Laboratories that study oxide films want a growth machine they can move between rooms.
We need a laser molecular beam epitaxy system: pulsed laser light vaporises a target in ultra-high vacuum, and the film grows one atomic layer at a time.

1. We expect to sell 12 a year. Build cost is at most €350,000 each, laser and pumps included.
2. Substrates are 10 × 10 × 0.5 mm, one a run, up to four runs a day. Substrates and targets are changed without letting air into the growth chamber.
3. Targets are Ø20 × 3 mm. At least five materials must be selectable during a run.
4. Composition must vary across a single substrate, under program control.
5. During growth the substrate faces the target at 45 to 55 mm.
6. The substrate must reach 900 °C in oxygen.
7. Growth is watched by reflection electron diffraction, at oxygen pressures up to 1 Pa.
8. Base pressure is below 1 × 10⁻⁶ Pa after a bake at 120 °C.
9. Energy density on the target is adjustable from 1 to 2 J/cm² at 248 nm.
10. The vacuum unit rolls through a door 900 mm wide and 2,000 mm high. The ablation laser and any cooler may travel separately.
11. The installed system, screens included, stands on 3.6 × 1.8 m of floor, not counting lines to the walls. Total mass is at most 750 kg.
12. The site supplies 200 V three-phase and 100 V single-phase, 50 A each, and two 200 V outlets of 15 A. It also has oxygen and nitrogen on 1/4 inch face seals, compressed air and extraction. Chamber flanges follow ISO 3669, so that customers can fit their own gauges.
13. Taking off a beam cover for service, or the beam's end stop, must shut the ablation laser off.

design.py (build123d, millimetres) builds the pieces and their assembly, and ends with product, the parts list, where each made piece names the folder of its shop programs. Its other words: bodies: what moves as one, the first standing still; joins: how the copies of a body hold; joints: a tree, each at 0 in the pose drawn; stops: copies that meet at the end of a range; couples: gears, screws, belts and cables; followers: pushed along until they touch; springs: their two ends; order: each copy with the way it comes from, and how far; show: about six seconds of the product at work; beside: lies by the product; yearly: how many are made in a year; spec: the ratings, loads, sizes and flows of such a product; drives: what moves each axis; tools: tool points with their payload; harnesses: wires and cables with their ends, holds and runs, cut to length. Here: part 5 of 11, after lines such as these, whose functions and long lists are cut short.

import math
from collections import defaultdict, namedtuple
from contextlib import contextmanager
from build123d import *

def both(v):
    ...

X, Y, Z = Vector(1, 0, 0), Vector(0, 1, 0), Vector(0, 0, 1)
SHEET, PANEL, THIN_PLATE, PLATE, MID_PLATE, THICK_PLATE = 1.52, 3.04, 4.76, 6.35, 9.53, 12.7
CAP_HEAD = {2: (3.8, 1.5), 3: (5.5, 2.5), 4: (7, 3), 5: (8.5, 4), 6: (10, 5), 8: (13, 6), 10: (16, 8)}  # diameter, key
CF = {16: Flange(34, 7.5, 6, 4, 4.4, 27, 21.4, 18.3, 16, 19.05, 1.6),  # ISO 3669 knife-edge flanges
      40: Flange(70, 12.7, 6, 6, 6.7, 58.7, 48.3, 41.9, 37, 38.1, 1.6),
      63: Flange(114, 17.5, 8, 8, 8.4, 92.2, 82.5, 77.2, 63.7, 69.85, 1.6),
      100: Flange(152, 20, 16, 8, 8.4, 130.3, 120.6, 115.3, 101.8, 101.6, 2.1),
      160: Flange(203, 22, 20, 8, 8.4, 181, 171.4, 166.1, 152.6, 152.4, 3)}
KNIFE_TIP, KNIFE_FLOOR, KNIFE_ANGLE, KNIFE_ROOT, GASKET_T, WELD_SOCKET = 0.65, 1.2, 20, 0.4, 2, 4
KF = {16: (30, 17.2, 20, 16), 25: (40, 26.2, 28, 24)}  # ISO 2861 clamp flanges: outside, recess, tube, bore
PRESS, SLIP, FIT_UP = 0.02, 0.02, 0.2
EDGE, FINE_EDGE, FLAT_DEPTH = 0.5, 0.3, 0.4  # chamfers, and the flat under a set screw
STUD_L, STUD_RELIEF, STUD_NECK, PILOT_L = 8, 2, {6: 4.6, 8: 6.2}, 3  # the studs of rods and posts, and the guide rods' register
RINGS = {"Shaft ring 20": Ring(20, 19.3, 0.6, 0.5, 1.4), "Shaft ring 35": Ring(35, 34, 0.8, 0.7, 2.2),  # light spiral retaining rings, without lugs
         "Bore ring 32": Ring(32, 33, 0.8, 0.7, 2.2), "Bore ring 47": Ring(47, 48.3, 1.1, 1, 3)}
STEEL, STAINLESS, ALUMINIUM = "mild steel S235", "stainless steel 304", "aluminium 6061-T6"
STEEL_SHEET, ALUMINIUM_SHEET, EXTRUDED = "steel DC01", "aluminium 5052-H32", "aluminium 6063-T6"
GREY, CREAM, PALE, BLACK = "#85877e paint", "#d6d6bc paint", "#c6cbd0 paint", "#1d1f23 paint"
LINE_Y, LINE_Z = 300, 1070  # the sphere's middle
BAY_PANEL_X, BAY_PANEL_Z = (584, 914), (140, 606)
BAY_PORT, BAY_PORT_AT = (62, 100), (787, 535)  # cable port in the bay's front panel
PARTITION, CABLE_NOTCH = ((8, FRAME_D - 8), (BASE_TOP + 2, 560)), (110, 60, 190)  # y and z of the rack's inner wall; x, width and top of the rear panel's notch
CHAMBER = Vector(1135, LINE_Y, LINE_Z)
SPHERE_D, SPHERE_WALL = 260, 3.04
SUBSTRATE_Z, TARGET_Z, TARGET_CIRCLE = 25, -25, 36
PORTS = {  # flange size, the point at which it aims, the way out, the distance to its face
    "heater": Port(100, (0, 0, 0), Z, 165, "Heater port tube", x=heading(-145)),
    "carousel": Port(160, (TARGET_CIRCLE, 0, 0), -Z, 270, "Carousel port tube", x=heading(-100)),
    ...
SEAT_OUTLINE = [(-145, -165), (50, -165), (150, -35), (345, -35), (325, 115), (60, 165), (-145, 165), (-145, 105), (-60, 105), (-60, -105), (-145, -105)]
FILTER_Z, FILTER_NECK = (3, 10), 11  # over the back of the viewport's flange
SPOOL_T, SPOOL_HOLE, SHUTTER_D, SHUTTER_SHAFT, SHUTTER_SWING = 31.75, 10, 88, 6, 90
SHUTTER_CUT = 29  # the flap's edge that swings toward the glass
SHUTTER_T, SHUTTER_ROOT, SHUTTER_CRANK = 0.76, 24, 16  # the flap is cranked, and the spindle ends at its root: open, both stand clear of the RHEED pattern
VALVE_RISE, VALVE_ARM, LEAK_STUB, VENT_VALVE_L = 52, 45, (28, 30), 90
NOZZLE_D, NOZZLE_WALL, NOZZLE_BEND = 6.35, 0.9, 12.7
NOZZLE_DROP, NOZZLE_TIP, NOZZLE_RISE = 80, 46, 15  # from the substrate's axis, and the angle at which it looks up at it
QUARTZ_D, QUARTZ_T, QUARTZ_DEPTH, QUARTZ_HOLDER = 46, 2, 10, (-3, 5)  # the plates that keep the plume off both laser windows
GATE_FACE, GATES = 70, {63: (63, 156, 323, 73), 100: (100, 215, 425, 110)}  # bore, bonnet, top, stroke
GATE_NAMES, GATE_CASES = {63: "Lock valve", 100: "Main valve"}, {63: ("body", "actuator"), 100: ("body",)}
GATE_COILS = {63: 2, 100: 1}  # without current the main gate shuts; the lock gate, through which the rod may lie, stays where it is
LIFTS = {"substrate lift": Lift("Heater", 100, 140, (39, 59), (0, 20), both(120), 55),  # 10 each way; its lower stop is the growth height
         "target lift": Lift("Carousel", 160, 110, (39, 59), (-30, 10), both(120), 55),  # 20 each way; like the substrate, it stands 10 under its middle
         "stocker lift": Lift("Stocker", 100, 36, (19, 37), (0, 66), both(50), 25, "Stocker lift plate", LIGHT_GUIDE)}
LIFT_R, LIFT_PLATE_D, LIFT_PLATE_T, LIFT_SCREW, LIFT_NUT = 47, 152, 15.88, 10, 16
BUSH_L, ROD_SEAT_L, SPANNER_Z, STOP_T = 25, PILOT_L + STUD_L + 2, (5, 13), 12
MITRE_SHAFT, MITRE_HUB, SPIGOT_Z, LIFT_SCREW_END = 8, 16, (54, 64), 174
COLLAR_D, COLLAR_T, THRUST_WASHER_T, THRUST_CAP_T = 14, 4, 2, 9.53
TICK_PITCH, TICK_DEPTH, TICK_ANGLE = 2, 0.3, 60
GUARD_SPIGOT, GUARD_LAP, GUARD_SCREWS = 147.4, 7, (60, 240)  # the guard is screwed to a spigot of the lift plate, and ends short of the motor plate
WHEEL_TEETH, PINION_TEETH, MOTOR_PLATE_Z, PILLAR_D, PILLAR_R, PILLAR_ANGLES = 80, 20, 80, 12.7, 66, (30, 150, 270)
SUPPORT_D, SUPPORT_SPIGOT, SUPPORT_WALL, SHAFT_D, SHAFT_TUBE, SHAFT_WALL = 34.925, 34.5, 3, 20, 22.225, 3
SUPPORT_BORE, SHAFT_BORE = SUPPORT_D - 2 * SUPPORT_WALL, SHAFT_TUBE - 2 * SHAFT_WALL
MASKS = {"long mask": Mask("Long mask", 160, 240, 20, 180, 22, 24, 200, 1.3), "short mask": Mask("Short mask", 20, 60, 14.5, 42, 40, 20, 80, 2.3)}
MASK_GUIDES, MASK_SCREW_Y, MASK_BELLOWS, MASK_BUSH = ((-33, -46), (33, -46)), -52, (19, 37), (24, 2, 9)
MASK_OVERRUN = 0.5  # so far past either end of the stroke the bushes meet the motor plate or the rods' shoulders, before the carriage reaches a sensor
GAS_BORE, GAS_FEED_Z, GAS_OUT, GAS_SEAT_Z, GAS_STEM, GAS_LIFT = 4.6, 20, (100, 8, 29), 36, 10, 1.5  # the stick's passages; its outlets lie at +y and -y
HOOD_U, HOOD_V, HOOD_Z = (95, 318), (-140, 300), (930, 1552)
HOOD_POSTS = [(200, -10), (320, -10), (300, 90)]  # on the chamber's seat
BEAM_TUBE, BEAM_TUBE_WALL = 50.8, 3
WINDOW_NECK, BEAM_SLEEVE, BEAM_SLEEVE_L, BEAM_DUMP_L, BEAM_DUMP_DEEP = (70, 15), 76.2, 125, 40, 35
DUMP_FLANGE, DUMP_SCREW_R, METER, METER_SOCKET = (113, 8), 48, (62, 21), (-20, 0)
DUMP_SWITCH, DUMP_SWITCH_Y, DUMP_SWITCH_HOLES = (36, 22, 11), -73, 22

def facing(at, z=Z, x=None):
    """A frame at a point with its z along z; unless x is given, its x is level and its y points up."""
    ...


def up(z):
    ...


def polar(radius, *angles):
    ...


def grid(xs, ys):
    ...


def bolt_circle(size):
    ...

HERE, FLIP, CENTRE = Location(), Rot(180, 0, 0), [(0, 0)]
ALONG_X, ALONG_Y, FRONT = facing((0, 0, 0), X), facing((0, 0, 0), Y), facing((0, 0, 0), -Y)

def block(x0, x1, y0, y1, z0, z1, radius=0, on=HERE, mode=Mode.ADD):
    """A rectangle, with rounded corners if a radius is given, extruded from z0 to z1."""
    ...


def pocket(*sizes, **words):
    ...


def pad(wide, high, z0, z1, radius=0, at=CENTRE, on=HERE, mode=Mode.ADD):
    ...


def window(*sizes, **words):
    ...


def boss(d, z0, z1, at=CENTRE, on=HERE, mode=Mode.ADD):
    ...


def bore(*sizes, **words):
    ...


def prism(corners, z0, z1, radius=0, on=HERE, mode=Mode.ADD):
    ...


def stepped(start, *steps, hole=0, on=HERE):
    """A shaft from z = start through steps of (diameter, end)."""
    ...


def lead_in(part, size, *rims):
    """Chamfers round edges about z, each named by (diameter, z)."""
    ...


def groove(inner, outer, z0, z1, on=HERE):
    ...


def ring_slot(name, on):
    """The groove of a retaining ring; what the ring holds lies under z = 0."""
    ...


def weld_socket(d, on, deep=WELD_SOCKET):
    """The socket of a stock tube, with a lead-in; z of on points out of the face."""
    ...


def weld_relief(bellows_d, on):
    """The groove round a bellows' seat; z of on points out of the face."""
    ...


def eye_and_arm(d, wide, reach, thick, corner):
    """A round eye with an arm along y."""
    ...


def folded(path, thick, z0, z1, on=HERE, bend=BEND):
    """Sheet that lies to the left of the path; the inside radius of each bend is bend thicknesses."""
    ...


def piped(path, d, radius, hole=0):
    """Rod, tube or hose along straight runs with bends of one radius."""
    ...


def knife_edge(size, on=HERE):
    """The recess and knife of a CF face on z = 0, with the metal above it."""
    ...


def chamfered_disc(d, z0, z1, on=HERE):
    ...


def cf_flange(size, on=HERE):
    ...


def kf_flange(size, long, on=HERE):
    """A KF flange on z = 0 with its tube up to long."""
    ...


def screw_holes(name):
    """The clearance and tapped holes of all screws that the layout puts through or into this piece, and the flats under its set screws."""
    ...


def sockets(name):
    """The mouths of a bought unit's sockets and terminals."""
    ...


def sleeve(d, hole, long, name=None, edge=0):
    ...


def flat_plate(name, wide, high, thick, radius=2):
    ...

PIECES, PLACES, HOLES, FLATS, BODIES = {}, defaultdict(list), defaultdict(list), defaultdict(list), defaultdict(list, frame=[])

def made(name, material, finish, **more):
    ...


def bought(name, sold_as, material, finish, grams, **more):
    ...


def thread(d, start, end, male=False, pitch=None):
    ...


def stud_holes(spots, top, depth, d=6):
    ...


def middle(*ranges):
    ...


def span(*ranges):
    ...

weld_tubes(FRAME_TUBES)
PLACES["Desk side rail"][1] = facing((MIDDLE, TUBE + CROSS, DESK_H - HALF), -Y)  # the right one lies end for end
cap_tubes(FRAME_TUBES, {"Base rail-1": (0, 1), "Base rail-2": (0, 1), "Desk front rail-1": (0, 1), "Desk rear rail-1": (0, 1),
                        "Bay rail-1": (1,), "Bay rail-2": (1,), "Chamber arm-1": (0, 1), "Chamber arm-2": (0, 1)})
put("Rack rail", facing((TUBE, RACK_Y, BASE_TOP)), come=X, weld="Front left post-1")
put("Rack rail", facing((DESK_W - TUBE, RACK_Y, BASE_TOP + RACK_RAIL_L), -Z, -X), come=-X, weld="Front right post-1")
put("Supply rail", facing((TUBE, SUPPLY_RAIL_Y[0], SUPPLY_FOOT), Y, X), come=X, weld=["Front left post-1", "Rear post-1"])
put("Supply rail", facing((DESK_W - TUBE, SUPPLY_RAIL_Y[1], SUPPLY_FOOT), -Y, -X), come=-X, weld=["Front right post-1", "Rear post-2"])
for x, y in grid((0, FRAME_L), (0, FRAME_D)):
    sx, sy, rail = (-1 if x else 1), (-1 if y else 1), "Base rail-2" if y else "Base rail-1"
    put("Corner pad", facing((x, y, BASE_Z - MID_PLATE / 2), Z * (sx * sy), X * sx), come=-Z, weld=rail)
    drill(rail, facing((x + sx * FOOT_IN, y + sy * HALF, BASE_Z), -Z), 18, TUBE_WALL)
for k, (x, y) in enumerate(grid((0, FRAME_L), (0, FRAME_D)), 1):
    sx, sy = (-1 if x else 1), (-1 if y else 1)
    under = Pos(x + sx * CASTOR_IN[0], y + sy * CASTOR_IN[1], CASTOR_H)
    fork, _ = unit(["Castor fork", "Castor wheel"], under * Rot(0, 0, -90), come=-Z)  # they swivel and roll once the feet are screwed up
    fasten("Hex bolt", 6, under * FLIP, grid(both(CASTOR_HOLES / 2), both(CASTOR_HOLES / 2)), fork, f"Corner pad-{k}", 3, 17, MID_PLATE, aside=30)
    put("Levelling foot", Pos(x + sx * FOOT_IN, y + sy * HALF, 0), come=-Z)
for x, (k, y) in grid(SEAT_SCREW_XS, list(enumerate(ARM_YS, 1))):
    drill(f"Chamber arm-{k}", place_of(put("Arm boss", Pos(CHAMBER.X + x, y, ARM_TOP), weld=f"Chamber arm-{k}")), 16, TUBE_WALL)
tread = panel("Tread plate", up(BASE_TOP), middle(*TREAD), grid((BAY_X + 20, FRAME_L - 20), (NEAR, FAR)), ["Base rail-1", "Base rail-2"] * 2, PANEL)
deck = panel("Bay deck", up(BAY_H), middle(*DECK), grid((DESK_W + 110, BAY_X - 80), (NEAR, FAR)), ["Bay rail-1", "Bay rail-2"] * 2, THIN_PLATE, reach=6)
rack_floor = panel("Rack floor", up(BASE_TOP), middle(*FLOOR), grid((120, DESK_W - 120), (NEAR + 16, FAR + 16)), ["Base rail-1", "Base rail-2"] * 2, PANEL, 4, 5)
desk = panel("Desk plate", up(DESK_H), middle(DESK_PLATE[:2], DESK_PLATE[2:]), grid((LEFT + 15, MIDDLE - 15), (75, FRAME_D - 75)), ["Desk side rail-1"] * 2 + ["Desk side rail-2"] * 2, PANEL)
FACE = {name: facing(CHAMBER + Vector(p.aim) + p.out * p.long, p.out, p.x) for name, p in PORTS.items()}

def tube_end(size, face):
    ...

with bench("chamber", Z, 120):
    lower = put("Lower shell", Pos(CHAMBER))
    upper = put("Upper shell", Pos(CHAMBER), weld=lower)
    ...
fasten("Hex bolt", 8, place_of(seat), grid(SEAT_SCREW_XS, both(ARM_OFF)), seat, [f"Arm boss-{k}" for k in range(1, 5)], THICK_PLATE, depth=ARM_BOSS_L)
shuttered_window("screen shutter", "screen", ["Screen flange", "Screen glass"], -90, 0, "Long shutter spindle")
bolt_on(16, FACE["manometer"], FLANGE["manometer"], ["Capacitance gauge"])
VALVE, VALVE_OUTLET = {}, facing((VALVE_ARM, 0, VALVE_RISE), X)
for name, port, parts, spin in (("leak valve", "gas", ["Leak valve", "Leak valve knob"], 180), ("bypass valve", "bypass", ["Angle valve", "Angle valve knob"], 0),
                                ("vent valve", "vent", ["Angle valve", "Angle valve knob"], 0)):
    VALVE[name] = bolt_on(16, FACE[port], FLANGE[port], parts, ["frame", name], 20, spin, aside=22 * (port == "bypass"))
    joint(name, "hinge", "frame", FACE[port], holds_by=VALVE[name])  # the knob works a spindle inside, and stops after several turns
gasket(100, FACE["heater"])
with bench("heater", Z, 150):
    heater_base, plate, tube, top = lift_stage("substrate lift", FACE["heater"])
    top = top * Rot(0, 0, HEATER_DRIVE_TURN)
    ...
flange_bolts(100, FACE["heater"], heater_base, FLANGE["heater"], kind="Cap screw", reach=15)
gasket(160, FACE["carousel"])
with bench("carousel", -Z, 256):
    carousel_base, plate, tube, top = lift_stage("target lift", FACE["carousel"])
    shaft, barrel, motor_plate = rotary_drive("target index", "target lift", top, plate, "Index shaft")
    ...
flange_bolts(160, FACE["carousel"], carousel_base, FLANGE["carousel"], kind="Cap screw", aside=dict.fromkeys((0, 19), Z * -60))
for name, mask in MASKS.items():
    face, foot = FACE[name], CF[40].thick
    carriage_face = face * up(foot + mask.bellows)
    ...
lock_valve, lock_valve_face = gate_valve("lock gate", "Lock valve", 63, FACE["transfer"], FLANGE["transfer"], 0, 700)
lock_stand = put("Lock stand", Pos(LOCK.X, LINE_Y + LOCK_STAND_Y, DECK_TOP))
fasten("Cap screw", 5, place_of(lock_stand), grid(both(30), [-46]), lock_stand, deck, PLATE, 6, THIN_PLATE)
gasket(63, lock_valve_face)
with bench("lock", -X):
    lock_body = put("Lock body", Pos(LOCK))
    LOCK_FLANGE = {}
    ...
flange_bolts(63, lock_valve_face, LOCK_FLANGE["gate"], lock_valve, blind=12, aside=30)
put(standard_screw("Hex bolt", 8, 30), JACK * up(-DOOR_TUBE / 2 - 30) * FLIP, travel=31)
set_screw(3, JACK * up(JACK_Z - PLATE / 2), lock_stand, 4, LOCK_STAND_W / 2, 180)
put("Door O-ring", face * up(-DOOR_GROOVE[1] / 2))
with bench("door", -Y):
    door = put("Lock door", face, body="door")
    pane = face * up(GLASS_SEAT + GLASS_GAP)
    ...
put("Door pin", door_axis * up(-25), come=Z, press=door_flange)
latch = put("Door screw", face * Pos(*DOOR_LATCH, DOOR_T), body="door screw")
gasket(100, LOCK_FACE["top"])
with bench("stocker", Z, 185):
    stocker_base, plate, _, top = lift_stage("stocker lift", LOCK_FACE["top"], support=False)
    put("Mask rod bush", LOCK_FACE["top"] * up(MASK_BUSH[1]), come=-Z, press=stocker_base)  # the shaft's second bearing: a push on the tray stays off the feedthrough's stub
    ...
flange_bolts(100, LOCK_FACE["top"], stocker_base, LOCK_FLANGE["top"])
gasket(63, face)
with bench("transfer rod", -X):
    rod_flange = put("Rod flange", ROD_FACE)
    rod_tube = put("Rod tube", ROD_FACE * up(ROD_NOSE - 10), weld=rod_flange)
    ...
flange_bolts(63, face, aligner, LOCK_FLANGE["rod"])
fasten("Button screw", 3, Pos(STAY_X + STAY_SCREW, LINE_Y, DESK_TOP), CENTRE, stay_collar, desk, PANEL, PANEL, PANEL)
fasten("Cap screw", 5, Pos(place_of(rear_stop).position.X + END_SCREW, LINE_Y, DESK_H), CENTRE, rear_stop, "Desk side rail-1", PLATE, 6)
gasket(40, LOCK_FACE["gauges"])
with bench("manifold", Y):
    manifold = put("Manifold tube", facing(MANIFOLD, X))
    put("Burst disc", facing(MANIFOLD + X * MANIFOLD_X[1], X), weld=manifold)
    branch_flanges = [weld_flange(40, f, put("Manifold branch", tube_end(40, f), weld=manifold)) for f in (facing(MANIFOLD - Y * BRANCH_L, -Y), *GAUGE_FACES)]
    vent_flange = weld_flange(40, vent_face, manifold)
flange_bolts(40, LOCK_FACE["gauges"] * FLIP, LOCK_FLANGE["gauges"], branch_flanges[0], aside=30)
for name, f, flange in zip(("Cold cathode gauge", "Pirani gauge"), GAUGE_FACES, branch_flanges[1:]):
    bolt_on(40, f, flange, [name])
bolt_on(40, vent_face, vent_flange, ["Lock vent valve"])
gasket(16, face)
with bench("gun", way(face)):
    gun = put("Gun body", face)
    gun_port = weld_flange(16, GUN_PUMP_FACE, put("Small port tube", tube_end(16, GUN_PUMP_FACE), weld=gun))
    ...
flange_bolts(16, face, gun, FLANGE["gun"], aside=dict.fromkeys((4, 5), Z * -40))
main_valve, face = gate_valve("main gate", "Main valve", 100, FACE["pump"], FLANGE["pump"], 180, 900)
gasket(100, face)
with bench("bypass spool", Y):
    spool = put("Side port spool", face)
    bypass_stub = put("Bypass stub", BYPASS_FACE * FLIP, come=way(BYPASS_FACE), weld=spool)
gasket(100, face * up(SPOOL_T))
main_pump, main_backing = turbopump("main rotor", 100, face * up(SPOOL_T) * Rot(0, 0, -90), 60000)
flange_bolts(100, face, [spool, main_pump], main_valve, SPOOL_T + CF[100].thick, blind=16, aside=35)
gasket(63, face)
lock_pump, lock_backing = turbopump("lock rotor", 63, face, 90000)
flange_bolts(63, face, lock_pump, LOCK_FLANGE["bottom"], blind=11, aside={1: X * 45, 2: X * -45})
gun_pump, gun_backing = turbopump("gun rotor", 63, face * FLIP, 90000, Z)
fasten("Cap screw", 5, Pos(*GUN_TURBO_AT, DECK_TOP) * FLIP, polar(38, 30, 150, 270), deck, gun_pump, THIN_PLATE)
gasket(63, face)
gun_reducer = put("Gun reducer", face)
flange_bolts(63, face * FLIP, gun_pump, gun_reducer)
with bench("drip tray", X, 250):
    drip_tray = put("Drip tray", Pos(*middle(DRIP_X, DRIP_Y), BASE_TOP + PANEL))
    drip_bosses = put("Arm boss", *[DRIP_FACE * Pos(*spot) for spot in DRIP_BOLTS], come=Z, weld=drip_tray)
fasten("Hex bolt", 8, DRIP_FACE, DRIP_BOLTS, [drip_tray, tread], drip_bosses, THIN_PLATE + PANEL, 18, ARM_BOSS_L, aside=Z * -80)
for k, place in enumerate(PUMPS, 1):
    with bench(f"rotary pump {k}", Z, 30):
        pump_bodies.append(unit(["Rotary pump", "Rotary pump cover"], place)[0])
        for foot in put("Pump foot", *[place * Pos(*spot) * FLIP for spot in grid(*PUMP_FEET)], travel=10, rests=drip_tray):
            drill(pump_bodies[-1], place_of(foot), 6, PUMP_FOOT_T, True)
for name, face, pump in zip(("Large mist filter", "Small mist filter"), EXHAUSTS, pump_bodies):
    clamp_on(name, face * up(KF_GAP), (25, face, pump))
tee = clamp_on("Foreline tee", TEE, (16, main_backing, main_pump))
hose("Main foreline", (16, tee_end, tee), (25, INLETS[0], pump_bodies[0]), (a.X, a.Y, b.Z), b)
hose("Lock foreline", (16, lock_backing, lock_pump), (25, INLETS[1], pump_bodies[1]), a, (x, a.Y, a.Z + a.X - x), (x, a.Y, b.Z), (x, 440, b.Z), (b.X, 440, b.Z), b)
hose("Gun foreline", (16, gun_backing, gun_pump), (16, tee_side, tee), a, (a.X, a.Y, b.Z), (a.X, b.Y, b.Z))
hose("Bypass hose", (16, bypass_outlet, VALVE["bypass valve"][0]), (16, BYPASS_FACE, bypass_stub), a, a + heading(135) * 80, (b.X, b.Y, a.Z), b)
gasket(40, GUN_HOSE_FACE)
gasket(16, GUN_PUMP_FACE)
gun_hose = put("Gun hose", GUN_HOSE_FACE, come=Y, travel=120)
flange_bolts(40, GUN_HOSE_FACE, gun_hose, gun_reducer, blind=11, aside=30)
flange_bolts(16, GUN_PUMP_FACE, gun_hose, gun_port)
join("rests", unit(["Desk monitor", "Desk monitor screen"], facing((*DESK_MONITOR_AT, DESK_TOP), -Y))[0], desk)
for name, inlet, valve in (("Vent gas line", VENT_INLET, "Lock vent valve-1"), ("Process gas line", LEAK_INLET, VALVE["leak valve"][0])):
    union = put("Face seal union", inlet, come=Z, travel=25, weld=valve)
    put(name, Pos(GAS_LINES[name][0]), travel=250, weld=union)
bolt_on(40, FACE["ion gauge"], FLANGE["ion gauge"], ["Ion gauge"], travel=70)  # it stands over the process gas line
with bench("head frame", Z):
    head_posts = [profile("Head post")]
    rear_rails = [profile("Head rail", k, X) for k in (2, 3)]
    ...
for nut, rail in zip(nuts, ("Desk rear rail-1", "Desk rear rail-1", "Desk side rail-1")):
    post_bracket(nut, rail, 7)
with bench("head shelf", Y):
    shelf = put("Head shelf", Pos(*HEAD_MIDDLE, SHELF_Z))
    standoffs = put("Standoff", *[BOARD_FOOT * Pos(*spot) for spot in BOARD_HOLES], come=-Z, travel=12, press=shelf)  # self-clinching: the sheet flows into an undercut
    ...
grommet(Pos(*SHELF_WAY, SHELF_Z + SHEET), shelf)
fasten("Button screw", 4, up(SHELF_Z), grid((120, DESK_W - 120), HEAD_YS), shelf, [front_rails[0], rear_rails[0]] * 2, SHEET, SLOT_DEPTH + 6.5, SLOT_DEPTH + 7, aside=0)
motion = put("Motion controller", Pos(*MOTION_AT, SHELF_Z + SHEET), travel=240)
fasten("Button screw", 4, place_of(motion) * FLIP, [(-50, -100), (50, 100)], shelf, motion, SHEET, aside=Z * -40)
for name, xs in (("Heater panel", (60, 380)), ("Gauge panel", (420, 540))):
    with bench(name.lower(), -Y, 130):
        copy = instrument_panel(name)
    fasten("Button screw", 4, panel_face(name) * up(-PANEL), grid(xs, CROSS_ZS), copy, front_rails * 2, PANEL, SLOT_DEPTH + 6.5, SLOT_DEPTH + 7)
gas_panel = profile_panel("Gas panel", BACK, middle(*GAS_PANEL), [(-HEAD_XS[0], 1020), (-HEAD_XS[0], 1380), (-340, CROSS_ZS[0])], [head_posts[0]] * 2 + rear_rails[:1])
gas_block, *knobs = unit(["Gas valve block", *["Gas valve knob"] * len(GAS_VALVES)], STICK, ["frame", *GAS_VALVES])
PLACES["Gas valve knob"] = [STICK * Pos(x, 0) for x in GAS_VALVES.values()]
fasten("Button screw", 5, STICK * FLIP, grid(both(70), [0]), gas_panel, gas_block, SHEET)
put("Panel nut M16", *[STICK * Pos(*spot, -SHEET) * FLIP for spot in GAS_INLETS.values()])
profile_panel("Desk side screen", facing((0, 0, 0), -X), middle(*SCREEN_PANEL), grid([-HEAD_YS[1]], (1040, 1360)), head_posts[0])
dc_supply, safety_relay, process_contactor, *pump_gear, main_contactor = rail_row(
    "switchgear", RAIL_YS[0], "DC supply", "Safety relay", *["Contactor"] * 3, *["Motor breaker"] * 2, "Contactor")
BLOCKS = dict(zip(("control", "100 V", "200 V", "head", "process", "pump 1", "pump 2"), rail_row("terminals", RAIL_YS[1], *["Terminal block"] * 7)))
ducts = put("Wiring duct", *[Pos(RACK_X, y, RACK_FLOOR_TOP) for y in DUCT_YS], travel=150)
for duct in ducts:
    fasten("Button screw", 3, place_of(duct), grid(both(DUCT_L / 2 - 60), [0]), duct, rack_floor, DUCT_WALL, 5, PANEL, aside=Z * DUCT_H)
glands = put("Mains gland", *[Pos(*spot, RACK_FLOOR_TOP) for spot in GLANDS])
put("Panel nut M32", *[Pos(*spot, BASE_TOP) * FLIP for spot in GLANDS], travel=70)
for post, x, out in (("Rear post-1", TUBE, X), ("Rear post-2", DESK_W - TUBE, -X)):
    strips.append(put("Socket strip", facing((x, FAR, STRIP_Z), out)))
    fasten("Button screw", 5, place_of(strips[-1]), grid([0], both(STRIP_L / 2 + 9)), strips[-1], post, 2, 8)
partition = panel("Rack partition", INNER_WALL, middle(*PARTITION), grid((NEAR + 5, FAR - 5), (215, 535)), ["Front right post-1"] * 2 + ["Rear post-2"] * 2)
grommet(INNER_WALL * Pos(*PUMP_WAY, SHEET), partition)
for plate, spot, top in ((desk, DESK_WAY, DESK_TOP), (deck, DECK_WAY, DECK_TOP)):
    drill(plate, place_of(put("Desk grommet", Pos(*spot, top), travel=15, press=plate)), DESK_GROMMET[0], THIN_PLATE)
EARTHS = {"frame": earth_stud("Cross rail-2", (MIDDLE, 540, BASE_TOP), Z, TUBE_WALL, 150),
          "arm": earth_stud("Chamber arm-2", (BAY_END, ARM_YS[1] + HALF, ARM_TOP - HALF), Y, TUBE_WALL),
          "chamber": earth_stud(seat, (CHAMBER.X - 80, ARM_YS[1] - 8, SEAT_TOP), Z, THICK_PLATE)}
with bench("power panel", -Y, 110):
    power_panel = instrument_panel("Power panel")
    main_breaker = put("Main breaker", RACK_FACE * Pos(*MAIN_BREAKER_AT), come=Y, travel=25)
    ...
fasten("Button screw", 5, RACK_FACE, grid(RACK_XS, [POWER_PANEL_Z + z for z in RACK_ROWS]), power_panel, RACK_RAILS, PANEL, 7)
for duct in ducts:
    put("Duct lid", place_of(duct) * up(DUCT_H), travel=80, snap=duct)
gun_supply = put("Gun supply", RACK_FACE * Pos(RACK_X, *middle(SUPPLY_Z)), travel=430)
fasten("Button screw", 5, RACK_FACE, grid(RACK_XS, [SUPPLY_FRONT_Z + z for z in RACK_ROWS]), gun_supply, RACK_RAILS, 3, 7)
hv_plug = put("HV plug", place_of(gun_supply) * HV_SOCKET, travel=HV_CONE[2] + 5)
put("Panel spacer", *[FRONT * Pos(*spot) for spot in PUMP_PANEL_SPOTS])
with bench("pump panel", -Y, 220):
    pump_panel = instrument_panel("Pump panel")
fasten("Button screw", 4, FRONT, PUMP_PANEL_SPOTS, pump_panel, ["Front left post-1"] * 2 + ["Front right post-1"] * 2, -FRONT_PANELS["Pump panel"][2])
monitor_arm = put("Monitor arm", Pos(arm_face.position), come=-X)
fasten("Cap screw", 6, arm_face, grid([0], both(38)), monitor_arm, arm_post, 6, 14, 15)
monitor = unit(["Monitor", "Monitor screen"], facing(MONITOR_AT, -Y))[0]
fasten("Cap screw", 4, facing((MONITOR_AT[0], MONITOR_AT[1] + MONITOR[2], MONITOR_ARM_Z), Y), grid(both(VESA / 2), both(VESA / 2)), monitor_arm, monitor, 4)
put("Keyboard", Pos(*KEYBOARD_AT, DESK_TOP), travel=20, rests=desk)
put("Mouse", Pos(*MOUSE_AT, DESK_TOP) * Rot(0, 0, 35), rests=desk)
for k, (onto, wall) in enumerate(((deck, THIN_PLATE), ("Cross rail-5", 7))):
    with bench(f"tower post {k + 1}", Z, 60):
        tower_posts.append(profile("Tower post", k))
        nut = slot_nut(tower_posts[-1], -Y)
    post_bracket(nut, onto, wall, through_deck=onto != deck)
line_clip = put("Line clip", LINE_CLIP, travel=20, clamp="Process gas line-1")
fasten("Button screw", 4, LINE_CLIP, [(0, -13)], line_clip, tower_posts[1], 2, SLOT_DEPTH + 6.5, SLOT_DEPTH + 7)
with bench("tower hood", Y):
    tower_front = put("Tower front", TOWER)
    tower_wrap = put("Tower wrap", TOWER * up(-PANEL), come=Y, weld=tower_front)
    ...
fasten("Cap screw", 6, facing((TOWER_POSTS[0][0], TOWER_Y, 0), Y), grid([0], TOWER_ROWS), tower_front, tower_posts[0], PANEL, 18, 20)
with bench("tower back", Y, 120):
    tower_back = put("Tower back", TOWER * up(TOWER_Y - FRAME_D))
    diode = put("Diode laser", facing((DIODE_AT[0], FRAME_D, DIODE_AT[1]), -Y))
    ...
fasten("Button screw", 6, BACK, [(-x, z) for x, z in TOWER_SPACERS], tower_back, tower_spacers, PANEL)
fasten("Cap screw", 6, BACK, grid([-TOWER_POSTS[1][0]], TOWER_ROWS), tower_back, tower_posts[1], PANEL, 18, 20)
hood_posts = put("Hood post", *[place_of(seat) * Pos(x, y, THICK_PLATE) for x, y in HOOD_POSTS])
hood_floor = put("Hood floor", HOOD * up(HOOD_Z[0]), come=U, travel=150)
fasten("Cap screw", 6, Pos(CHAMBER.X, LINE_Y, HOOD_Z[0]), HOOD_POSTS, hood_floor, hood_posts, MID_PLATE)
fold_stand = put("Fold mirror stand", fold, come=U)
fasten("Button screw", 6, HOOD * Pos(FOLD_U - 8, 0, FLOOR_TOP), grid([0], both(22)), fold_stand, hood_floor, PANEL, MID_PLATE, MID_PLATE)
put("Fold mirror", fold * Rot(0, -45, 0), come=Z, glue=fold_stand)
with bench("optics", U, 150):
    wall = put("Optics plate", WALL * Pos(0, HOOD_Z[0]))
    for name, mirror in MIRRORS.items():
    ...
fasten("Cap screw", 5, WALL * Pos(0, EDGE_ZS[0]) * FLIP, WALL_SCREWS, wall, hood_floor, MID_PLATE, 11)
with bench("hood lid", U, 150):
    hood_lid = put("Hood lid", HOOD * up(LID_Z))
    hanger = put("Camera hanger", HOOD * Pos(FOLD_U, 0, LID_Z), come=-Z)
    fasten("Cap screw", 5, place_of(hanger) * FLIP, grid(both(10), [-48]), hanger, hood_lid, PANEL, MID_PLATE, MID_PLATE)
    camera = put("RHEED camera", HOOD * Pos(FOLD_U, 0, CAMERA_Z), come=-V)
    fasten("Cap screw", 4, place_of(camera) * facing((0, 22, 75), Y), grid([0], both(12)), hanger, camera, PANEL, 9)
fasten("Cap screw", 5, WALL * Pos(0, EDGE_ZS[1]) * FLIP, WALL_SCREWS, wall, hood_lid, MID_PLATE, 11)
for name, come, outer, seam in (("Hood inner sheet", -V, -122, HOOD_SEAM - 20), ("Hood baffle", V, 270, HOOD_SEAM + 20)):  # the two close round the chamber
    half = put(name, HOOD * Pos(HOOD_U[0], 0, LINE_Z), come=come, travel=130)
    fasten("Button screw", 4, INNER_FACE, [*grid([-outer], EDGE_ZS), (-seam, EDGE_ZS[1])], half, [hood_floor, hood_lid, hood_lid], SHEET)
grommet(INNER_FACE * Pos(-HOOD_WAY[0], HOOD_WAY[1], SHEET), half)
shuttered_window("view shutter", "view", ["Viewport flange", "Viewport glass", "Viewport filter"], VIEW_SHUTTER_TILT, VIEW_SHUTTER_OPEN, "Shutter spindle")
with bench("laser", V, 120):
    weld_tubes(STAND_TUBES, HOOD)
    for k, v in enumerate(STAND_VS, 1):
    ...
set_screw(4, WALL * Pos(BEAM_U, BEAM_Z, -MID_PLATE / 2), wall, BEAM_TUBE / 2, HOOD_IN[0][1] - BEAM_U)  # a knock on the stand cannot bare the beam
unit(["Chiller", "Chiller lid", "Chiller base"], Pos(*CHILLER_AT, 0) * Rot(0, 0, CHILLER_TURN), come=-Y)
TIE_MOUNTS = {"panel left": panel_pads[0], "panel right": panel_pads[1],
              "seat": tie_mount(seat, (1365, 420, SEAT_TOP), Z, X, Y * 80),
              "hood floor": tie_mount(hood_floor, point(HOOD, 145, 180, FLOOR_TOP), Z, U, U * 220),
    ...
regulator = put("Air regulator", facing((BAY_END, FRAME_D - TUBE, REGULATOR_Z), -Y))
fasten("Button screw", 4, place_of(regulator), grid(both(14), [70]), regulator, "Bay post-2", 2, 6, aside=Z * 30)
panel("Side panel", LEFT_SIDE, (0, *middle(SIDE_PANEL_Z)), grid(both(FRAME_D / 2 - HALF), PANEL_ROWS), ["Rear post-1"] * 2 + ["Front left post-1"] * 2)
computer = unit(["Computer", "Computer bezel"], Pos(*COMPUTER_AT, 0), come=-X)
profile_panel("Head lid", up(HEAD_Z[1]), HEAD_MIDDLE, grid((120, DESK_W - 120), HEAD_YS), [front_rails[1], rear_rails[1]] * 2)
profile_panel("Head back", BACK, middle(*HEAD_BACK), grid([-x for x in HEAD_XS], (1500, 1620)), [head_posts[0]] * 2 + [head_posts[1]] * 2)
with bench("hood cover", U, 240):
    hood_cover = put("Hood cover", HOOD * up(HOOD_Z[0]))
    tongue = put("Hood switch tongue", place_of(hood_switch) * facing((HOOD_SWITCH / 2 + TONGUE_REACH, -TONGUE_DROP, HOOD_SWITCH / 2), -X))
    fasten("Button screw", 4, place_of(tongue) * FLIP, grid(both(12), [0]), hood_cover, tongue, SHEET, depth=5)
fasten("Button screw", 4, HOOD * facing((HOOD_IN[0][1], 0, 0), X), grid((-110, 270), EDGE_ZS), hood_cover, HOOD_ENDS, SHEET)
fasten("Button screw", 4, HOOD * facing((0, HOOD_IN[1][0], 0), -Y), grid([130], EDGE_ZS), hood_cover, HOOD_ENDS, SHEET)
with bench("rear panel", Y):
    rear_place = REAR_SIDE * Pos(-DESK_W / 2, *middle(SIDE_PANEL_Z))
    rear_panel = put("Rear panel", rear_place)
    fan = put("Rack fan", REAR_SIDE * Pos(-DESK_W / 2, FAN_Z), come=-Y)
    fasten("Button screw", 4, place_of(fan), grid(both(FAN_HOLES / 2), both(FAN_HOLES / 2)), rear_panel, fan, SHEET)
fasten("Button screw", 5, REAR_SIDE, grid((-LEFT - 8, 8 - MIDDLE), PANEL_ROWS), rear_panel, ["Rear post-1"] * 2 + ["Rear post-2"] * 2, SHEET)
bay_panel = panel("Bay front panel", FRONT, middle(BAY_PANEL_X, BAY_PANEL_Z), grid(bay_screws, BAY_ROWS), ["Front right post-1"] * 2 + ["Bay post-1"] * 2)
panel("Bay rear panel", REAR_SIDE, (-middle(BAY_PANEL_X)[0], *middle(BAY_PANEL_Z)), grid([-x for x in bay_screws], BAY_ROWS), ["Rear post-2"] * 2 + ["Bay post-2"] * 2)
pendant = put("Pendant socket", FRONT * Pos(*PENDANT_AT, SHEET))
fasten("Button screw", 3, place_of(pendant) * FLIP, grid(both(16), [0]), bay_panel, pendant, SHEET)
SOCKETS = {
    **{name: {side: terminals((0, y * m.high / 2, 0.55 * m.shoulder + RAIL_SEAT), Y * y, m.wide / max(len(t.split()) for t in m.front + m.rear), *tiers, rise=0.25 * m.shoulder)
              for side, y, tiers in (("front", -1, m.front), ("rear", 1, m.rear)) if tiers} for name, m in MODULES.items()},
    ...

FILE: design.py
@made("Bay front panel", STEEL_SHEET, CREAM)
def make_bay_front_panel():
    x, z = middle(BAY_PANEL_X, BAY_PANEL_Z)
    with BuildPart() as part:
        pad(*span(BAY_PANEL_X, BAY_PANEL_Z), 0, SHEET, 2)
        window(*BAY_PORT, 0, SHEET, 4, [(BAY_PORT_AT[0] - x, BAY_PORT_AT[1] - z)])
        screw_holes("Bay front panel")
    return part.part


@made("Bay rear panel", STEEL_SHEET, CREAM)
def make_bay_rear_panel():
    return flat_plate("Bay rear panel", *span(BAY_PANEL_X, BAY_PANEL_Z), SHEET)


@made("Rack partition", "galvanised steel DX51D", "zinc steel")
def make_rack_partition():  # it keeps hands in the bay from the switchgear
    return flat_plate("Rack partition", *span(*PARTITION), SHEET)


# ---- Growth chamber
def shell(side):
    outside = SPHERE_D / 2
    with BuildPart() as part:
        with BuildSketch(Plane.XZ.rotated((0, 0, -88))):
            Circle(outside)
            Circle(outside - SPHERE_WALL, mode=Mode.SUBTRACT)
            Rectangle(outside, outside, align=(Align.MIN, Align.MIN if side > 0 else Align.MAX), mode=Mode.INTERSECT)
        revolve(axis=Axis.Z)
        for p in PORTS.values():
            bore(CF[p.size].tube + FIT_UP, 30, p.long, on=facing(p.aim, p.out) * Rot(0, 0, 90))
    return part.part


@made("Lower shell", STAINLESS, "polished stainless")
def make_lower_shell():
    return shell(-1)


@made("Upper shell", STAINLESS, "polished stainless")
def make_upper_shell():
    return shell(1)


def port_tube_cut(name):
    """The plane on which a port's tube is sawn, so that it ends at the sphere's inner wall."""
    port = [key for key, p in PORTS.items() if p.tube == name][-1]
    size = PORTS[port].size
    centre = (tube_end(size, FACE[port]).inverse() * Pos(CHAMBER)).position
    off, radius = Vector(centre.X, centre.Y, 0), CF[size].tube / 2
    near, far = (centre.Z + math.sqrt((SPHERE_D / 2 - SPHERE_WALL) ** 2 - (off.length + r) ** 2) for r in both(radius))
    lean = off.normalized() * ((far - near) / (2 * radius)) if off.length > 0.01 else Vector()
    return Plane((0, 0, math.floor((near + far) / 2)), z_dir=Z + lean)


def make_port_tube(name):
    f = CF[next(p.size for p in PORTS.values() if p.tube == name)]
    with BuildPart() as part:
        stepped(-SPHERE_D, (f.tube, 0), hole=f.tube - 2 * f.wall)
        split(bisect_by=port_tube_cut(name))
    return part.part


for p in PORTS.values():
    made(p.tube, STAINLESS, "polished stainless")


def make_weld_flange(size, kind):
    f = CF[size]
    with BuildPart() as part:
        cf_flange(size)
        bore(f.tube - 2 * f.wall, 0, f.thick)
        weld_socket(f.tube, up(f.thick))
        screw_holes(f"CF{size} {kind} flange")
    return part.part


for size, kind in grid(CF, ("tapped", "through")):
    if f"CF{size} {kind} flange" in PLACES:
        made(f"CF{size} {kind} flange", "stainless steel 304L", "stainless")


@made("Gas inlet flange", "stainless steel 304L", "stainless")
def make_gas_inlet_flange():
    f = CF[16]
    with BuildPart() as part:
        cf_flange(16)
        bore(NOZZLE_D + 0.05, 0, f.thick)
        weld_socket(f.tube, up(f.thick))
        screw_holes("Gas inlet flange")
    return part.part


def nozzle_path():
    """In along the port's axis, down past the substrate's level, and up toward its face."""
    gas, rise = PORTS["gas"], math.tan(math.radians(NOZZLE_RISE))
    axis = Vector(math.hypot(gas.out.X, gas.out.Y), 0, gas.out.Z)
    return [axis * (gas.long - KNIFE_FLOOR), axis * (NOZZLE_DROP / axis.X), *[Vector(x, 0, SUBSTRATE_Z - x * rise) for x in (NOZZLE_DROP, NOZZLE_TIP)]]


@made("Gas nozzle", "stainless steel 316L", "polished stainless")
def make_gas_nozzle():
    with BuildPart() as part:
        piped(nozzle_path(), NOZZLE_D, NOZZLE_BEND, NOZZLE_D - 2 * NOZZLE_WALL)
    return part.part


@made("Quartz holder", "stainless steel 304L", "stainless")
def make_quartz_holder():
    (low, high), d, seat_d = QUARTZ_HOLDER, CF[63].tube - 2 * CF[63].wall - 0.15, RINGS["Bore ring 47"].seat
    with BuildPart() as part:
        stepped(low, (d, high), hole=QUARTZ_D - 6)
        bore(seat_d, 0, high)
        lead_in(part, EDGE, (d, low), (seat_d, high))
        ring_slot("Bore ring 47", up(QUARTZ_T + 0.1))
        bore(4, low, high, polar(28.5, 45, 135, 225, 315))  # the room behind the plate is pumped through these
    return part.part


@bought("Quartz shield", "fused silica plate 46 x 2, for 248 nm", "quartz glass", "clear", 7)
def make_quartz_shield():
    return sleeve(QUARTZ_D, 0, QUARTZ_T)


@made("Chamber seat", STAINLESS, "stainless", threads=stud_holes(HOOD_POSTS, THICK_PLATE, THICK_PLATE))
def make_chamber_seat():
    with BuildPart() as part:
        prism(SEAT_OUTLINE, 0, THICK_PLATE, 15)
        bore(CF[160].tube + FIT_UP, 0, THICK_PLATE, [(TARGET_CIRCLE, 0)])
        bore(6, 0, THICK_PLATE, HOOD_POSTS)  # M6
        screw_holes("Chamber seat")
    return part.part


@made("Side port spool", "stainless steel 304L", "stainless")
def make_side_port_spool():
    with BuildPart() as part:
        chamfered_disc(CF[100].d, 0, SPOOL_T)
        bore(100, 0, SPOOL_T)
        knife_edge(100)
        knife_edge(100, up(SPOOL_T) * FLIP)
        side = up(SPOOL_T / 2) * ALONG_X
        bore(SPOOL_HOLE, 0, CF[100].d, on=side)
        bore(KF[16][2], CF[100].d / 2 - 2, CF[100].d, on=side)
        screw_holes("Side port spool")
    return part.part


SHUTTER_DRIVE = "bellows-sealed shutter feedthrough, weld stub 10, quarter turn, friction brake"
SHUTTER_SEAT = CF[100].d / 2 - 2

@bought("Shutter feedthrough", SHUTTER_DRIVE, STAINLESS, "stainless", 45)
def make_shutter_feedthrough():
    end = SHUTTER_SEAT + 12
    with BuildPart() as part:
        stepped(52, (SPOOL_HOLE, SHUTTER_SEAT), (KF[16][2], end), hole=SHUTTER_SHAFT + 0.06)
        pocket(-1.5, 12, -1.5, 12, end - 2.5, end)  # the stop lug's quarter turn
    return part.part


def shutter_spindle(name, reach):
    end = SHUTTER_SEAT + 12.1
    with BuildPart() as part:
        stepped(SHUTTER_ROOT + 3, (SHUTTER_SHAFT, end + reach), (20, end + reach + 10))
        boss(18, end, end + 3)
        block(4.5, 8.5, -1.5, 1.5, end - 2, end)
        pocket(-5, 5, -5, 1 - SHUTTER_SHAFT / 2, SHUTTER_ROOT, SHUTTER_D / 2 + 1)
        screw_holes(name)
    return part.part


@bought("Shutter spindle", SHUTTER_DRIVE, STAINLESS, "stainless", 45)
def make_shutter_spindle():
    return shutter_spindle("Shutter spindle", 0)


@bought("Long shutter spindle", SHUTTER_DRIVE, STAINLESS, "blackened steel", 65)
def make_long_shutter_spindle():
    return shutter_spindle("Long shutter spindle", LINE_Z + SUBSTRATE_Z - HOOD_Z[0] - SHUTTER_SEAT - 8)


@made("Shutter flap", STAINLESS, "stainless")
def make_shutter_flap():
    with BuildPart() as part:
        folded([(-SHUTTER_D, SHUTTER_CRANK), (SHUTTER_ROOT, SHUTTER_CRANK), (SHUTTER_ROOT, 0), (SHUTTER_D, 0)], SHUTTER_T, -SHUTTER_D, SHUTTER_CUT, ALONG_X)
        groove(SHUTTER_D, 3 * SHUTTER_D, -1, SHUTTER_CRANK + 2)
        pocket(-SHUTTER_D, -33, SHUTTER_ROOT - 4, SHUTTER_D, -1, SHUTTER_CRANK + 2, 1)  # a straight edge across the bends
        screw_holes("Shutter flap")
    return part.part


def window_flange(name, size, view, glass, neck=3):
    top = CF[size].thick
    with BuildPart() as part:
        cf_flange(size)
        boss(view + 11, 5, top + neck)
        bore(view, 0, top + neck)
        bore(view + 3, top + 1.5 - glass, top + 1.5)
        screw_holes(name)
    return part.part


def window_glass(size, view, glass):
    with BuildPart() as part:
        boss(view + 3, CF[size].thick + 1.5 - glass, CF[size].thick + 1.5)
    return part.part


VIEWPORT, SCREEN, LASER_WINDOW = "vacuum viewport CF100, view 96, with shield of lead glass (0.5 mm Pb) and laser filter (OD 6 at 248 and 808 nm)", "lead glass viewport CF100 with phosphor screen", "fused silica vacuum viewport CF63, view 59"


@bought("Viewport flange", VIEWPORT, STAINLESS, "aluminium", 1600)
def make_viewport_flange():
    with BuildPart() as part:
        add(window_flange("Viewport flange", 100, 96, 6, FILTER_NECK))
        add(make_viewport_filter(), mode=Mode.SUBTRACT)
    return part.part


@bought("Viewport filter", VIEWPORT, "glass", "clear", 190)
def make_viewport_filter():  # it stops the gun's X-rays and the light of both lasers
    with BuildPart() as part:
        boss(99, *FILTER_Z, on=up(CF[100].thick))
    return part.part


@bought("Viewport glass", VIEWPORT, "glass", "clear", 105)
def make_viewport_glass():
    return window_glass(100, 96, 6)


@bought("Screen flange", SCREEN, STAINLESS, "stainless", 1500)
def make_screen_flange():
    return window_flange("Screen flange", 100, 96, 6)


@bought("Screen glass", SCREEN, "glass", "clear", 160)
def make_screen_glass():
    return window_glass(100, 96, 6)


@bought("Laser window flange", LASER_WINDOW, STAINLESS, "stainless", 1017)
def make_laser_window_flange():
    return window_flange("Laser window flange", 63, 59, 4, WINDOW_NECK[1])


@bought("Laser window glass", LASER_WINDOW, "quartz glass", "clear", 27)
def make_laser_window_glass():
    return window_glass(63, 59, 4)


@made("Beam sleeve", ALUMINIUM, "black anodised")
def make_beam_sleeve():  # it covers the beam from the hood's inside to the window
    return sleeve(BEAM_SLEEVE, BEAM_SLEEVE - 2 * BEAM_TUBE_WALL, BEAM_SLEEVE_L, "Beam sleeve")


@made("Beam dump", ALUMINIUM, "black anodised")
def make_beam_dump():  # it holds the energy meter, which stops the beam behind the empty target place
    with BuildPart() as part:
        stepped(0, DUMP_FLANGE, (BEAM_SLEEVE, BEAM_DUMP_L))
        bore(WINDOW_NECK[0] + 1, 0, BEAM_DUMP_DEEP)
        lead_in(part, EDGE, (BEAM_SLEEVE, BEAM_DUMP_L), (WINDOW_NECK[0] + 1, 0), DUMP_FLANGE)
        bore(CAP_HEAD[8][0] + 1, 0, DUMP_FLANGE[1], bolt_circle(63))
        bore(15.5, 0, BEAM_DUMP_L, [METER_SOCKET])
        screw_holes("Beam dump")
    return part.part


@made("Dump mount", STAINLESS, "stainless")
def make_dump_mount():  # it lies under the window's screws
    with BuildPart() as part:
        eye_and_arm(CF[63].d, DUMP_SWITCH[0] + 4, DUMP_SWITCH_Y - DUMP_SWITCH[1] / 2, THIN_PLATE, 4)
        bore(WINDOW_NECK[0] + 1, 0, THIN_PLATE)
        screw_holes("Dump mount")
    return part.part


@bought("Energy meter", "pyroelectric energy meter head 62 x 21 with diffuser, aperture 35, 1 J/cm2 at 248 nm", "aluminium", "black anodised", 150)
def make_energy_meter():
    with BuildPart() as part:
        boss(METER[0], -METER[1], 0)
        bore(35, -METER[1], 3 - METER[1])
        boss(15, BEAM_DUMP_DEEP - BEAM_DUMP_L - 1, 0, on=SOCKETS["Energy meter"]["signal"].mouth)
        sockets("Energy meter")
        screw_holes("Energy meter")
    return part.part


@bought("Dump switch", "roller plunger safety switch 36 x 22 x 11, two contacts, 24 V 2 A, for 150 C", "PBT-GF30", "red plastic", 25)
def make_dump_switch():  # the dump's rim keeps its plunger pressed in
    with BuildPart() as part:
        pad(*DUMP_SWITCH[:2], 0, DUMP_SWITCH[2], 2)
        pad(4, DUMP_SWITCH[1], 2, 7, at=[(0, 2)])
        boss(7, -2, 2, [(-DUMP_SWITCH_Y - DUMP_FLANGE[0] / 2 - 3.5, 4.5)], ALONG_X)
        screw_holes("Dump switch")
    return part.part


@bought("Ion gauge", "nude hot ion gauge CF40 with plug, 1e-9 to 1e-1 Pa", STAINLESS, "stainless", 520)
def make_ion_gauge():
    with BuildPart() as part:
        cf_flange(40)
        stepped(-50, (22, KNIFE_FLOOR))
        stepped(CF[40].thick, (36, 60), (30, 85), (12, 100))
        screw_holes("Ion gauge")
    return part.part


@bought("Capacitance gauge", "capacitance manometer CF16, 133 Pa, 24 V 1 W", STAINLESS, "stainless", 340)
def make_capacitance_gauge():
    with BuildPart() as part:
        cf_flange(16)
        stepped(CF[16].thick, (12.7, 45), (55, 115))
        bore(10, 0, 50)
        sockets("Capacitance gauge")
        screw_holes("Capacitance gauge")
    return part.part


LEAK_VALVE, ANGLE_VALVE = "variable leak valve CF16, 1/4 inch inlet, self-locking spindle", "bellows angle valve CF16 to KF16, hand, self-locking spindle"


@bought("Leak valve", LEAK_VALVE, STAINLESS, "stainless", 160)
def make_leak_valve():
    with BuildPart() as part:
        cf_flange(16)
        boss(19, CF[16].thick, 45)
        boss(NOZZLE_D, 0, LEAK_STUB[0], [(0, LEAK_STUB[1])], ALONG_X)  # 1/4 inch weld end
        bore(GAS_BORE, 0, LEAK_STUB[0], [(0, LEAK_STUB[1])], ALONG_X)
        bore(6.05, 0, 45)
        screw_holes("Leak valve")
    return part.part


def valve_knob(top, d):
    with BuildPart() as part:
        stepped(top - 10, (6, top + 0.2), (d, top + 18))
        chamfer(part.edges().sort_by(Axis.Z)[-1], 2)
        bore(6, top, top + 18, polar(d / 2 + 1.5, *range(15, 360, 30)))
    return part.part


@bought("Leak valve knob", LEAK_VALVE, "aluminium", "black anodised", 60)
def make_leak_valve_knob():
    return valve_knob(45, 42)


@bought("Angle valve", ANGLE_VALVE, STAINLESS, "stainless", 260)
def make_angle_valve():
    with BuildPart() as part:
        cf_flange(16)
        stepped(CF[16].thick, (19, VALVE_RISE - 12), (26, VALVE_RISE + 26))
        kf_flange(16, VALVE_ARM - 4, VALVE_OUTLET * FLIP)
        bore(15, 0, VALVE_RISE + 10)
        bore(14, -VALVE_ARM, -5, on=VALVE_OUTLET)
        bore(6.05, VALVE_RISE + 15, VALVE_RISE + 26)
        screw_holes("Angle valve")
    return part.part


@bought("Angle valve knob", ANGLE_VALVE, "aluminium", "aluminium", 35)
def make_angle_valve_knob():
    return valve_knob(VALVE_RISE + 26, 32)


def make_gate_body(size):
    (hole, bonnet, _, _), wide, mid = GATES[size], CF[size].d, GATE_FACE / 2
    with BuildPart() as part:
        boss(wide, 0, GATE_FACE)
        block(-wide / 2 - 0.2, wide / 2 + 0.2, -hole / 2 - 20, bonnet, mid - 23, mid + 23)
        pocket(-hole / 2 - 10, hole / 2 + 10, -hole / 2 - 10, bonnet, mid - 15, mid + 15)
        bore(hole, 0, GATE_FACE)
        knife_edge(size)
        knife_edge(size, up(GATE_FACE) * FLIP)
        screw_holes(GATE_NAMES[size] + " body")
    return part.part


def make_gate_actuator(size):
    (hole, bonnet, top, stroke), wide, mid = GATES[size], CF[size].d, GATE_FACE / 2
    with BuildPart() as part:
        block(-wide / 2, wide / 2, bonnet, bonnet + 16, 5, GATE_FACE - 5)
        stepped(bonnet + 16, (54, top - 55), (20, top), on=up(mid) * ALONG_Y)
        block(24, 58, bonnet + 16, bonnet + 84, mid - 15, mid + 15)  # pilot valve and switches
        for k in range(GATE_COILS[size]):
            block(58, 70, bonnet + 22 + 32 * k, bonnet + 46 + 32 * k, mid - 11, mid + 11, 2)
        bore(10.1, bonnet, bonnet + stroke + 22, on=up(mid) * ALONG_Y)
    return part.part


def make_main_valve_body():
    with BuildPart() as part:
        add([make_gate_body(100), make_gate_actuator(100)])
    return part.part


def make_gate(size):
    hole, bonnet, _, _ = GATES[size]
    with BuildPart() as part:
        boss(hole + 14, GATE_FACE / 2 - 14.9, GATE_FACE / 2 + 14.9)
        boss(10, 0, bonnet + 20, on=up(GATE_FACE / 2) * ALONG_Y)
    return part.part


PILOTS = {1: "one-coil pilot", 2: "bistable two-coil pilot"}
for size, grams in ((63, {"body": 5113, "actuator": 1467, "gate": 534}), (100, {"body": 10100, "gate": 1200})):
    for kind, weight in grams.items():
        material, finish = ("aluminium", "brass") if kind == "actuator" else (STAINLESS, "stainless")
        bought(f"{GATE_NAMES[size]} {kind}", f"gate valve CF{size} with air cylinder, position indicator and {PILOTS[GATE_COILS[size]]}", material, finish, weight)


# ---- Lifts
def rod_seats(guide, spots, top, depth):
    """Tapped holes with the register of a guide rod."""
    bore(guide.pilot, top - PILOT_L - EDGE, top, spots)
    bore(guide.stud, top - depth, top, spots)


def make_base_flange(name):
    lift = LIFTS[name]
    top = CF[lift.size].thick
    with BuildPart() as part:
        cf_flange(lift.size)
        bore(lift.bellows_d[0], 0, top)
        weld_relief(lift.bellows_d[1], up(top))
        if name == "stocker lift":
            bore(MASK_BUSH[0], 0, MASK_BUSH[2])
            bore(MASK_BUSH[0] - 2, 0, MASK_BUSH[2] + 1)  # opens the bush's vents to the bellows
        rod_seats(lift.guide, polar(LIFT_R, *lift.rods), top, ROD_SEAT_L)
        screw_holes(f"{lift.label} base flange")
    return part.part


def make_lift_bellows(name):  # the envelope of its edge-welded diaphragms
    return sleeve(*LIFTS[name].bellows_d[::-1], LIFTS[name].bellows)


def stud(z, *steps, d=6):
    """A rod on a threaded stud whose relief ends at z."""
    stepped(z - STUD_L, (d, z - STUD_RELIEF), (STUD_NECK[d], z), *steps)


def stud_thread(z, d=6):
    return [thread(d, z - STUD_RELIEF, z - STUD_L, True)]


def studded_post(name, d, long):
    """A post with a stud at one end and a tapped hole at the other; the cross hole takes a bar to tighten it, and vents the thread."""
    with BuildPart() as part:
        stud(0, (d, long))
        lead_in(part, EDGE, (6, -STUD_L), (d, long))
        bore(2.5, -d, d, [(0, long - HOLES[name][0].depth - 2)], FRONT)
        screw_holes(name)
    return part.part


def guide_rod(name, guide, foot, long, scale=0):
    """A ground rod on a stouter foot with spanner flats; the end of the bush reads the travel on its ticks."""
    half = 2 * TICK_DEPTH * math.tan(math.radians(TICK_ANGLE / 2))
    with BuildPart() as part:
        stud(-PILOT_L, (guide.pilot - SLIP, 0), (guide.foot, foot), (guide.rod, long), d=guide.stud)
        lead_in(part, EDGE, (guide.stud, -PILOT_L - STUD_L), (guide.pilot - SLIP, -PILOT_L), (guide.foot, foot), (guide.rod, long))
        window(4, 14, *SPANNER_Z, at=grid(both(guide.spanner / 2 + 2), [0]))
        if scale:
            with BuildSketch(Plane.XZ) as ticks:
                with Locations(*[(guide.rod / 2, foot + z) for z in range(TICK_PITCH, scale + 1, TICK_PITCH)]):
                    Polygon((-TICK_DEPTH, 0), (TICK_DEPTH, -half), (TICK_DEPTH, half), align=None)
            extrude(ticks.sketch, guide.d / 2, both=True, mode=Mode.SUBTRACT)
        screw_holes(name)
    return part.part


def guide_rod_span(name):
    """Where the ground length of a lift's or a mask's guide rod starts and ends."""
    if name in MASKS:
        return MASKS[name].bellows - MASKS[name].stroke - MASK_OVERRUN, MASKS[name].bellows + BUSH_L + MASK_OVERRUN
    lift = LIFTS[name]
    return lift.bellows + LIFT_PLATE_T - lift.bush + lift.travel[0], lift.bellows + LIFT_PLATE_T + lift.travel[1]


def make_guide_rod(name):
    return guide_rod(f"{LIFTS[name].label} guide rod", LIFTS[name].guide, *guide_rod_span(name), *span(LIFTS[name].travel))


@made("Lift screw", "stainless steel 303", "stainless", threads=[thread(LIFT_SCREW, SPIGOT_Z[1], LIFT_SCREW_END, True)])
def make_lift_screw():
    with BuildPart() as part:
        stepped(SPIGOT_Z[0] + EDGE, (MITRE_SHAFT - SLIP, SPIGOT_Z[1]), (LIFT_SCREW, LIFT_SCREW_END))
        lead_in(part, FINE_EDGE, (MITRE_SHAFT - SLIP, SPIGOT_Z[0] + EDGE))
        lead_in(part, 1, (LIFT_SCREW, LIFT_SCREW_END))
        screw_holes("Lift screw")
    return part.part


STOCKER = LIFTS["stocker lift"]
STOCKER_THREAD = STOCKER.bellows - 8, math.ceil(STOCKER.bellows + LIFT_PLATE_T + STOCKER.travel[1]) + 34


@made("Stocker lift screw", "stainless steel 303", "stainless", threads=[thread(LIFT_SCREW, *STOCKER_THREAD, True)])
def make_stocker_lift_screw():
    foot, end = THRUST_WASHER_T, STOCKER_THREAD[1]
    with BuildPart() as part:
        stepped(foot + 0.05, (COLLAR_D, foot + COLLAR_T), (LIFT_SCREW, end))
        lead_in(part, FINE_EDGE, (COLLAR_D, foot + 0.05), (COLLAR_D, foot + COLLAR_T))
        lead_in(part, 1, (LIFT_SCREW, end))
        screw_holes("Stocker lift screw")
    return part.part


def make_lift_plate(name):
    lift = LIFTS[name]
    with BuildPart() as part:
        if name == "stocker lift":
            prism([(-31, -18), (24, -52), (60, -40), (60, 40), (24, 52), (-31, 18)], -LIFT_PLATE_T, 0, 10)
            knife_edge(16, FLIP)
            bore(15, -LIFT_PLATE_T, 0)
        else:
            stepped(-LIFT_PLATE_T, (LIFT_PLATE_D - 30, -10), (LIFT_PLATE_D, -GUARD_LAP), (GUARD_SPIGOT - 0.1, 0), hole=SUPPORT_BORE)
            lead_in(part, EDGE, (LIFT_PLATE_D - 30, -LIFT_PLATE_T), (LIFT_PLATE_D, -10), (GUARD_SPIGOT - 0.1, 0))
            knife_edge(40, FLIP)
            bore(SUPPORT_SPIGOT, -LIFT_PLATE_T, WELD_SOCKET - LIFT_PLATE_T)
            bore(6, -10, 0, polar(PILLAR_R, *PILLAR_ANGLES))  # M6
        weld_relief(lift.bellows_d[1], up(-LIFT_PLATE_T) * FLIP)
        bore(lift.guide.bush, -LIFT_PLATE_T, 0, polar(LIFT_R, *lift.rods))
        bore(LIFT_NUT, -LIFT_PLATE_T, 0, [(LIFT_R, 0)])
        screw_holes(lift.plate)
    return part.part


STUD = stud_thread(0)
for name, lift in LIFTS.items():
    made(f"{lift.label} base flange", "stainless steel 304L", "stainless", threads=stud_holes(polar(LIFT_R, *lift.rods), CF[lift.size].thick - PILOT_L, ROD_SEAT_L - PILOT_L, lift.guide.stud))
    made(f"{lift.label} bellows", "stainless steel 316L", "stainless")
    made(f"{lift.label} guide rod", STAINLESS, "stainless", threads=stud_thread(-PILOT_L, lift.guide.stud))
    made(lift.plate, "stainless steel 304L", "stainless", threads=stud_holes(polar(PILLAR_R, *PILLAR_ANGLES), 0, 10) * (name != "stocker lift"))


@made("Thrust washer", "bronze CuSn12", "bronze")
def make_thrust_washer():  # it bears the vacuum's pull on the bellows
    return sleeve(COLLAR_D + 0.2, 6, THRUST_WASHER_T, edge=0.2)


@made("Thrust cap", "bronze CuSn12", "bronze")
def make_thrust_cap():
    with BuildPart() as part:
        pad(18, 40, 0, THRUST_CAP_T, 8)
        bore(LIFT_SCREW + 0.1, 0, THRUST_CAP_T)
        bore(COLLAR_D + 0.4, 0, THRUST_WASHER_T + COLLAR_T + 0.1)
        screw_holes("Thrust cap")
    return part.part
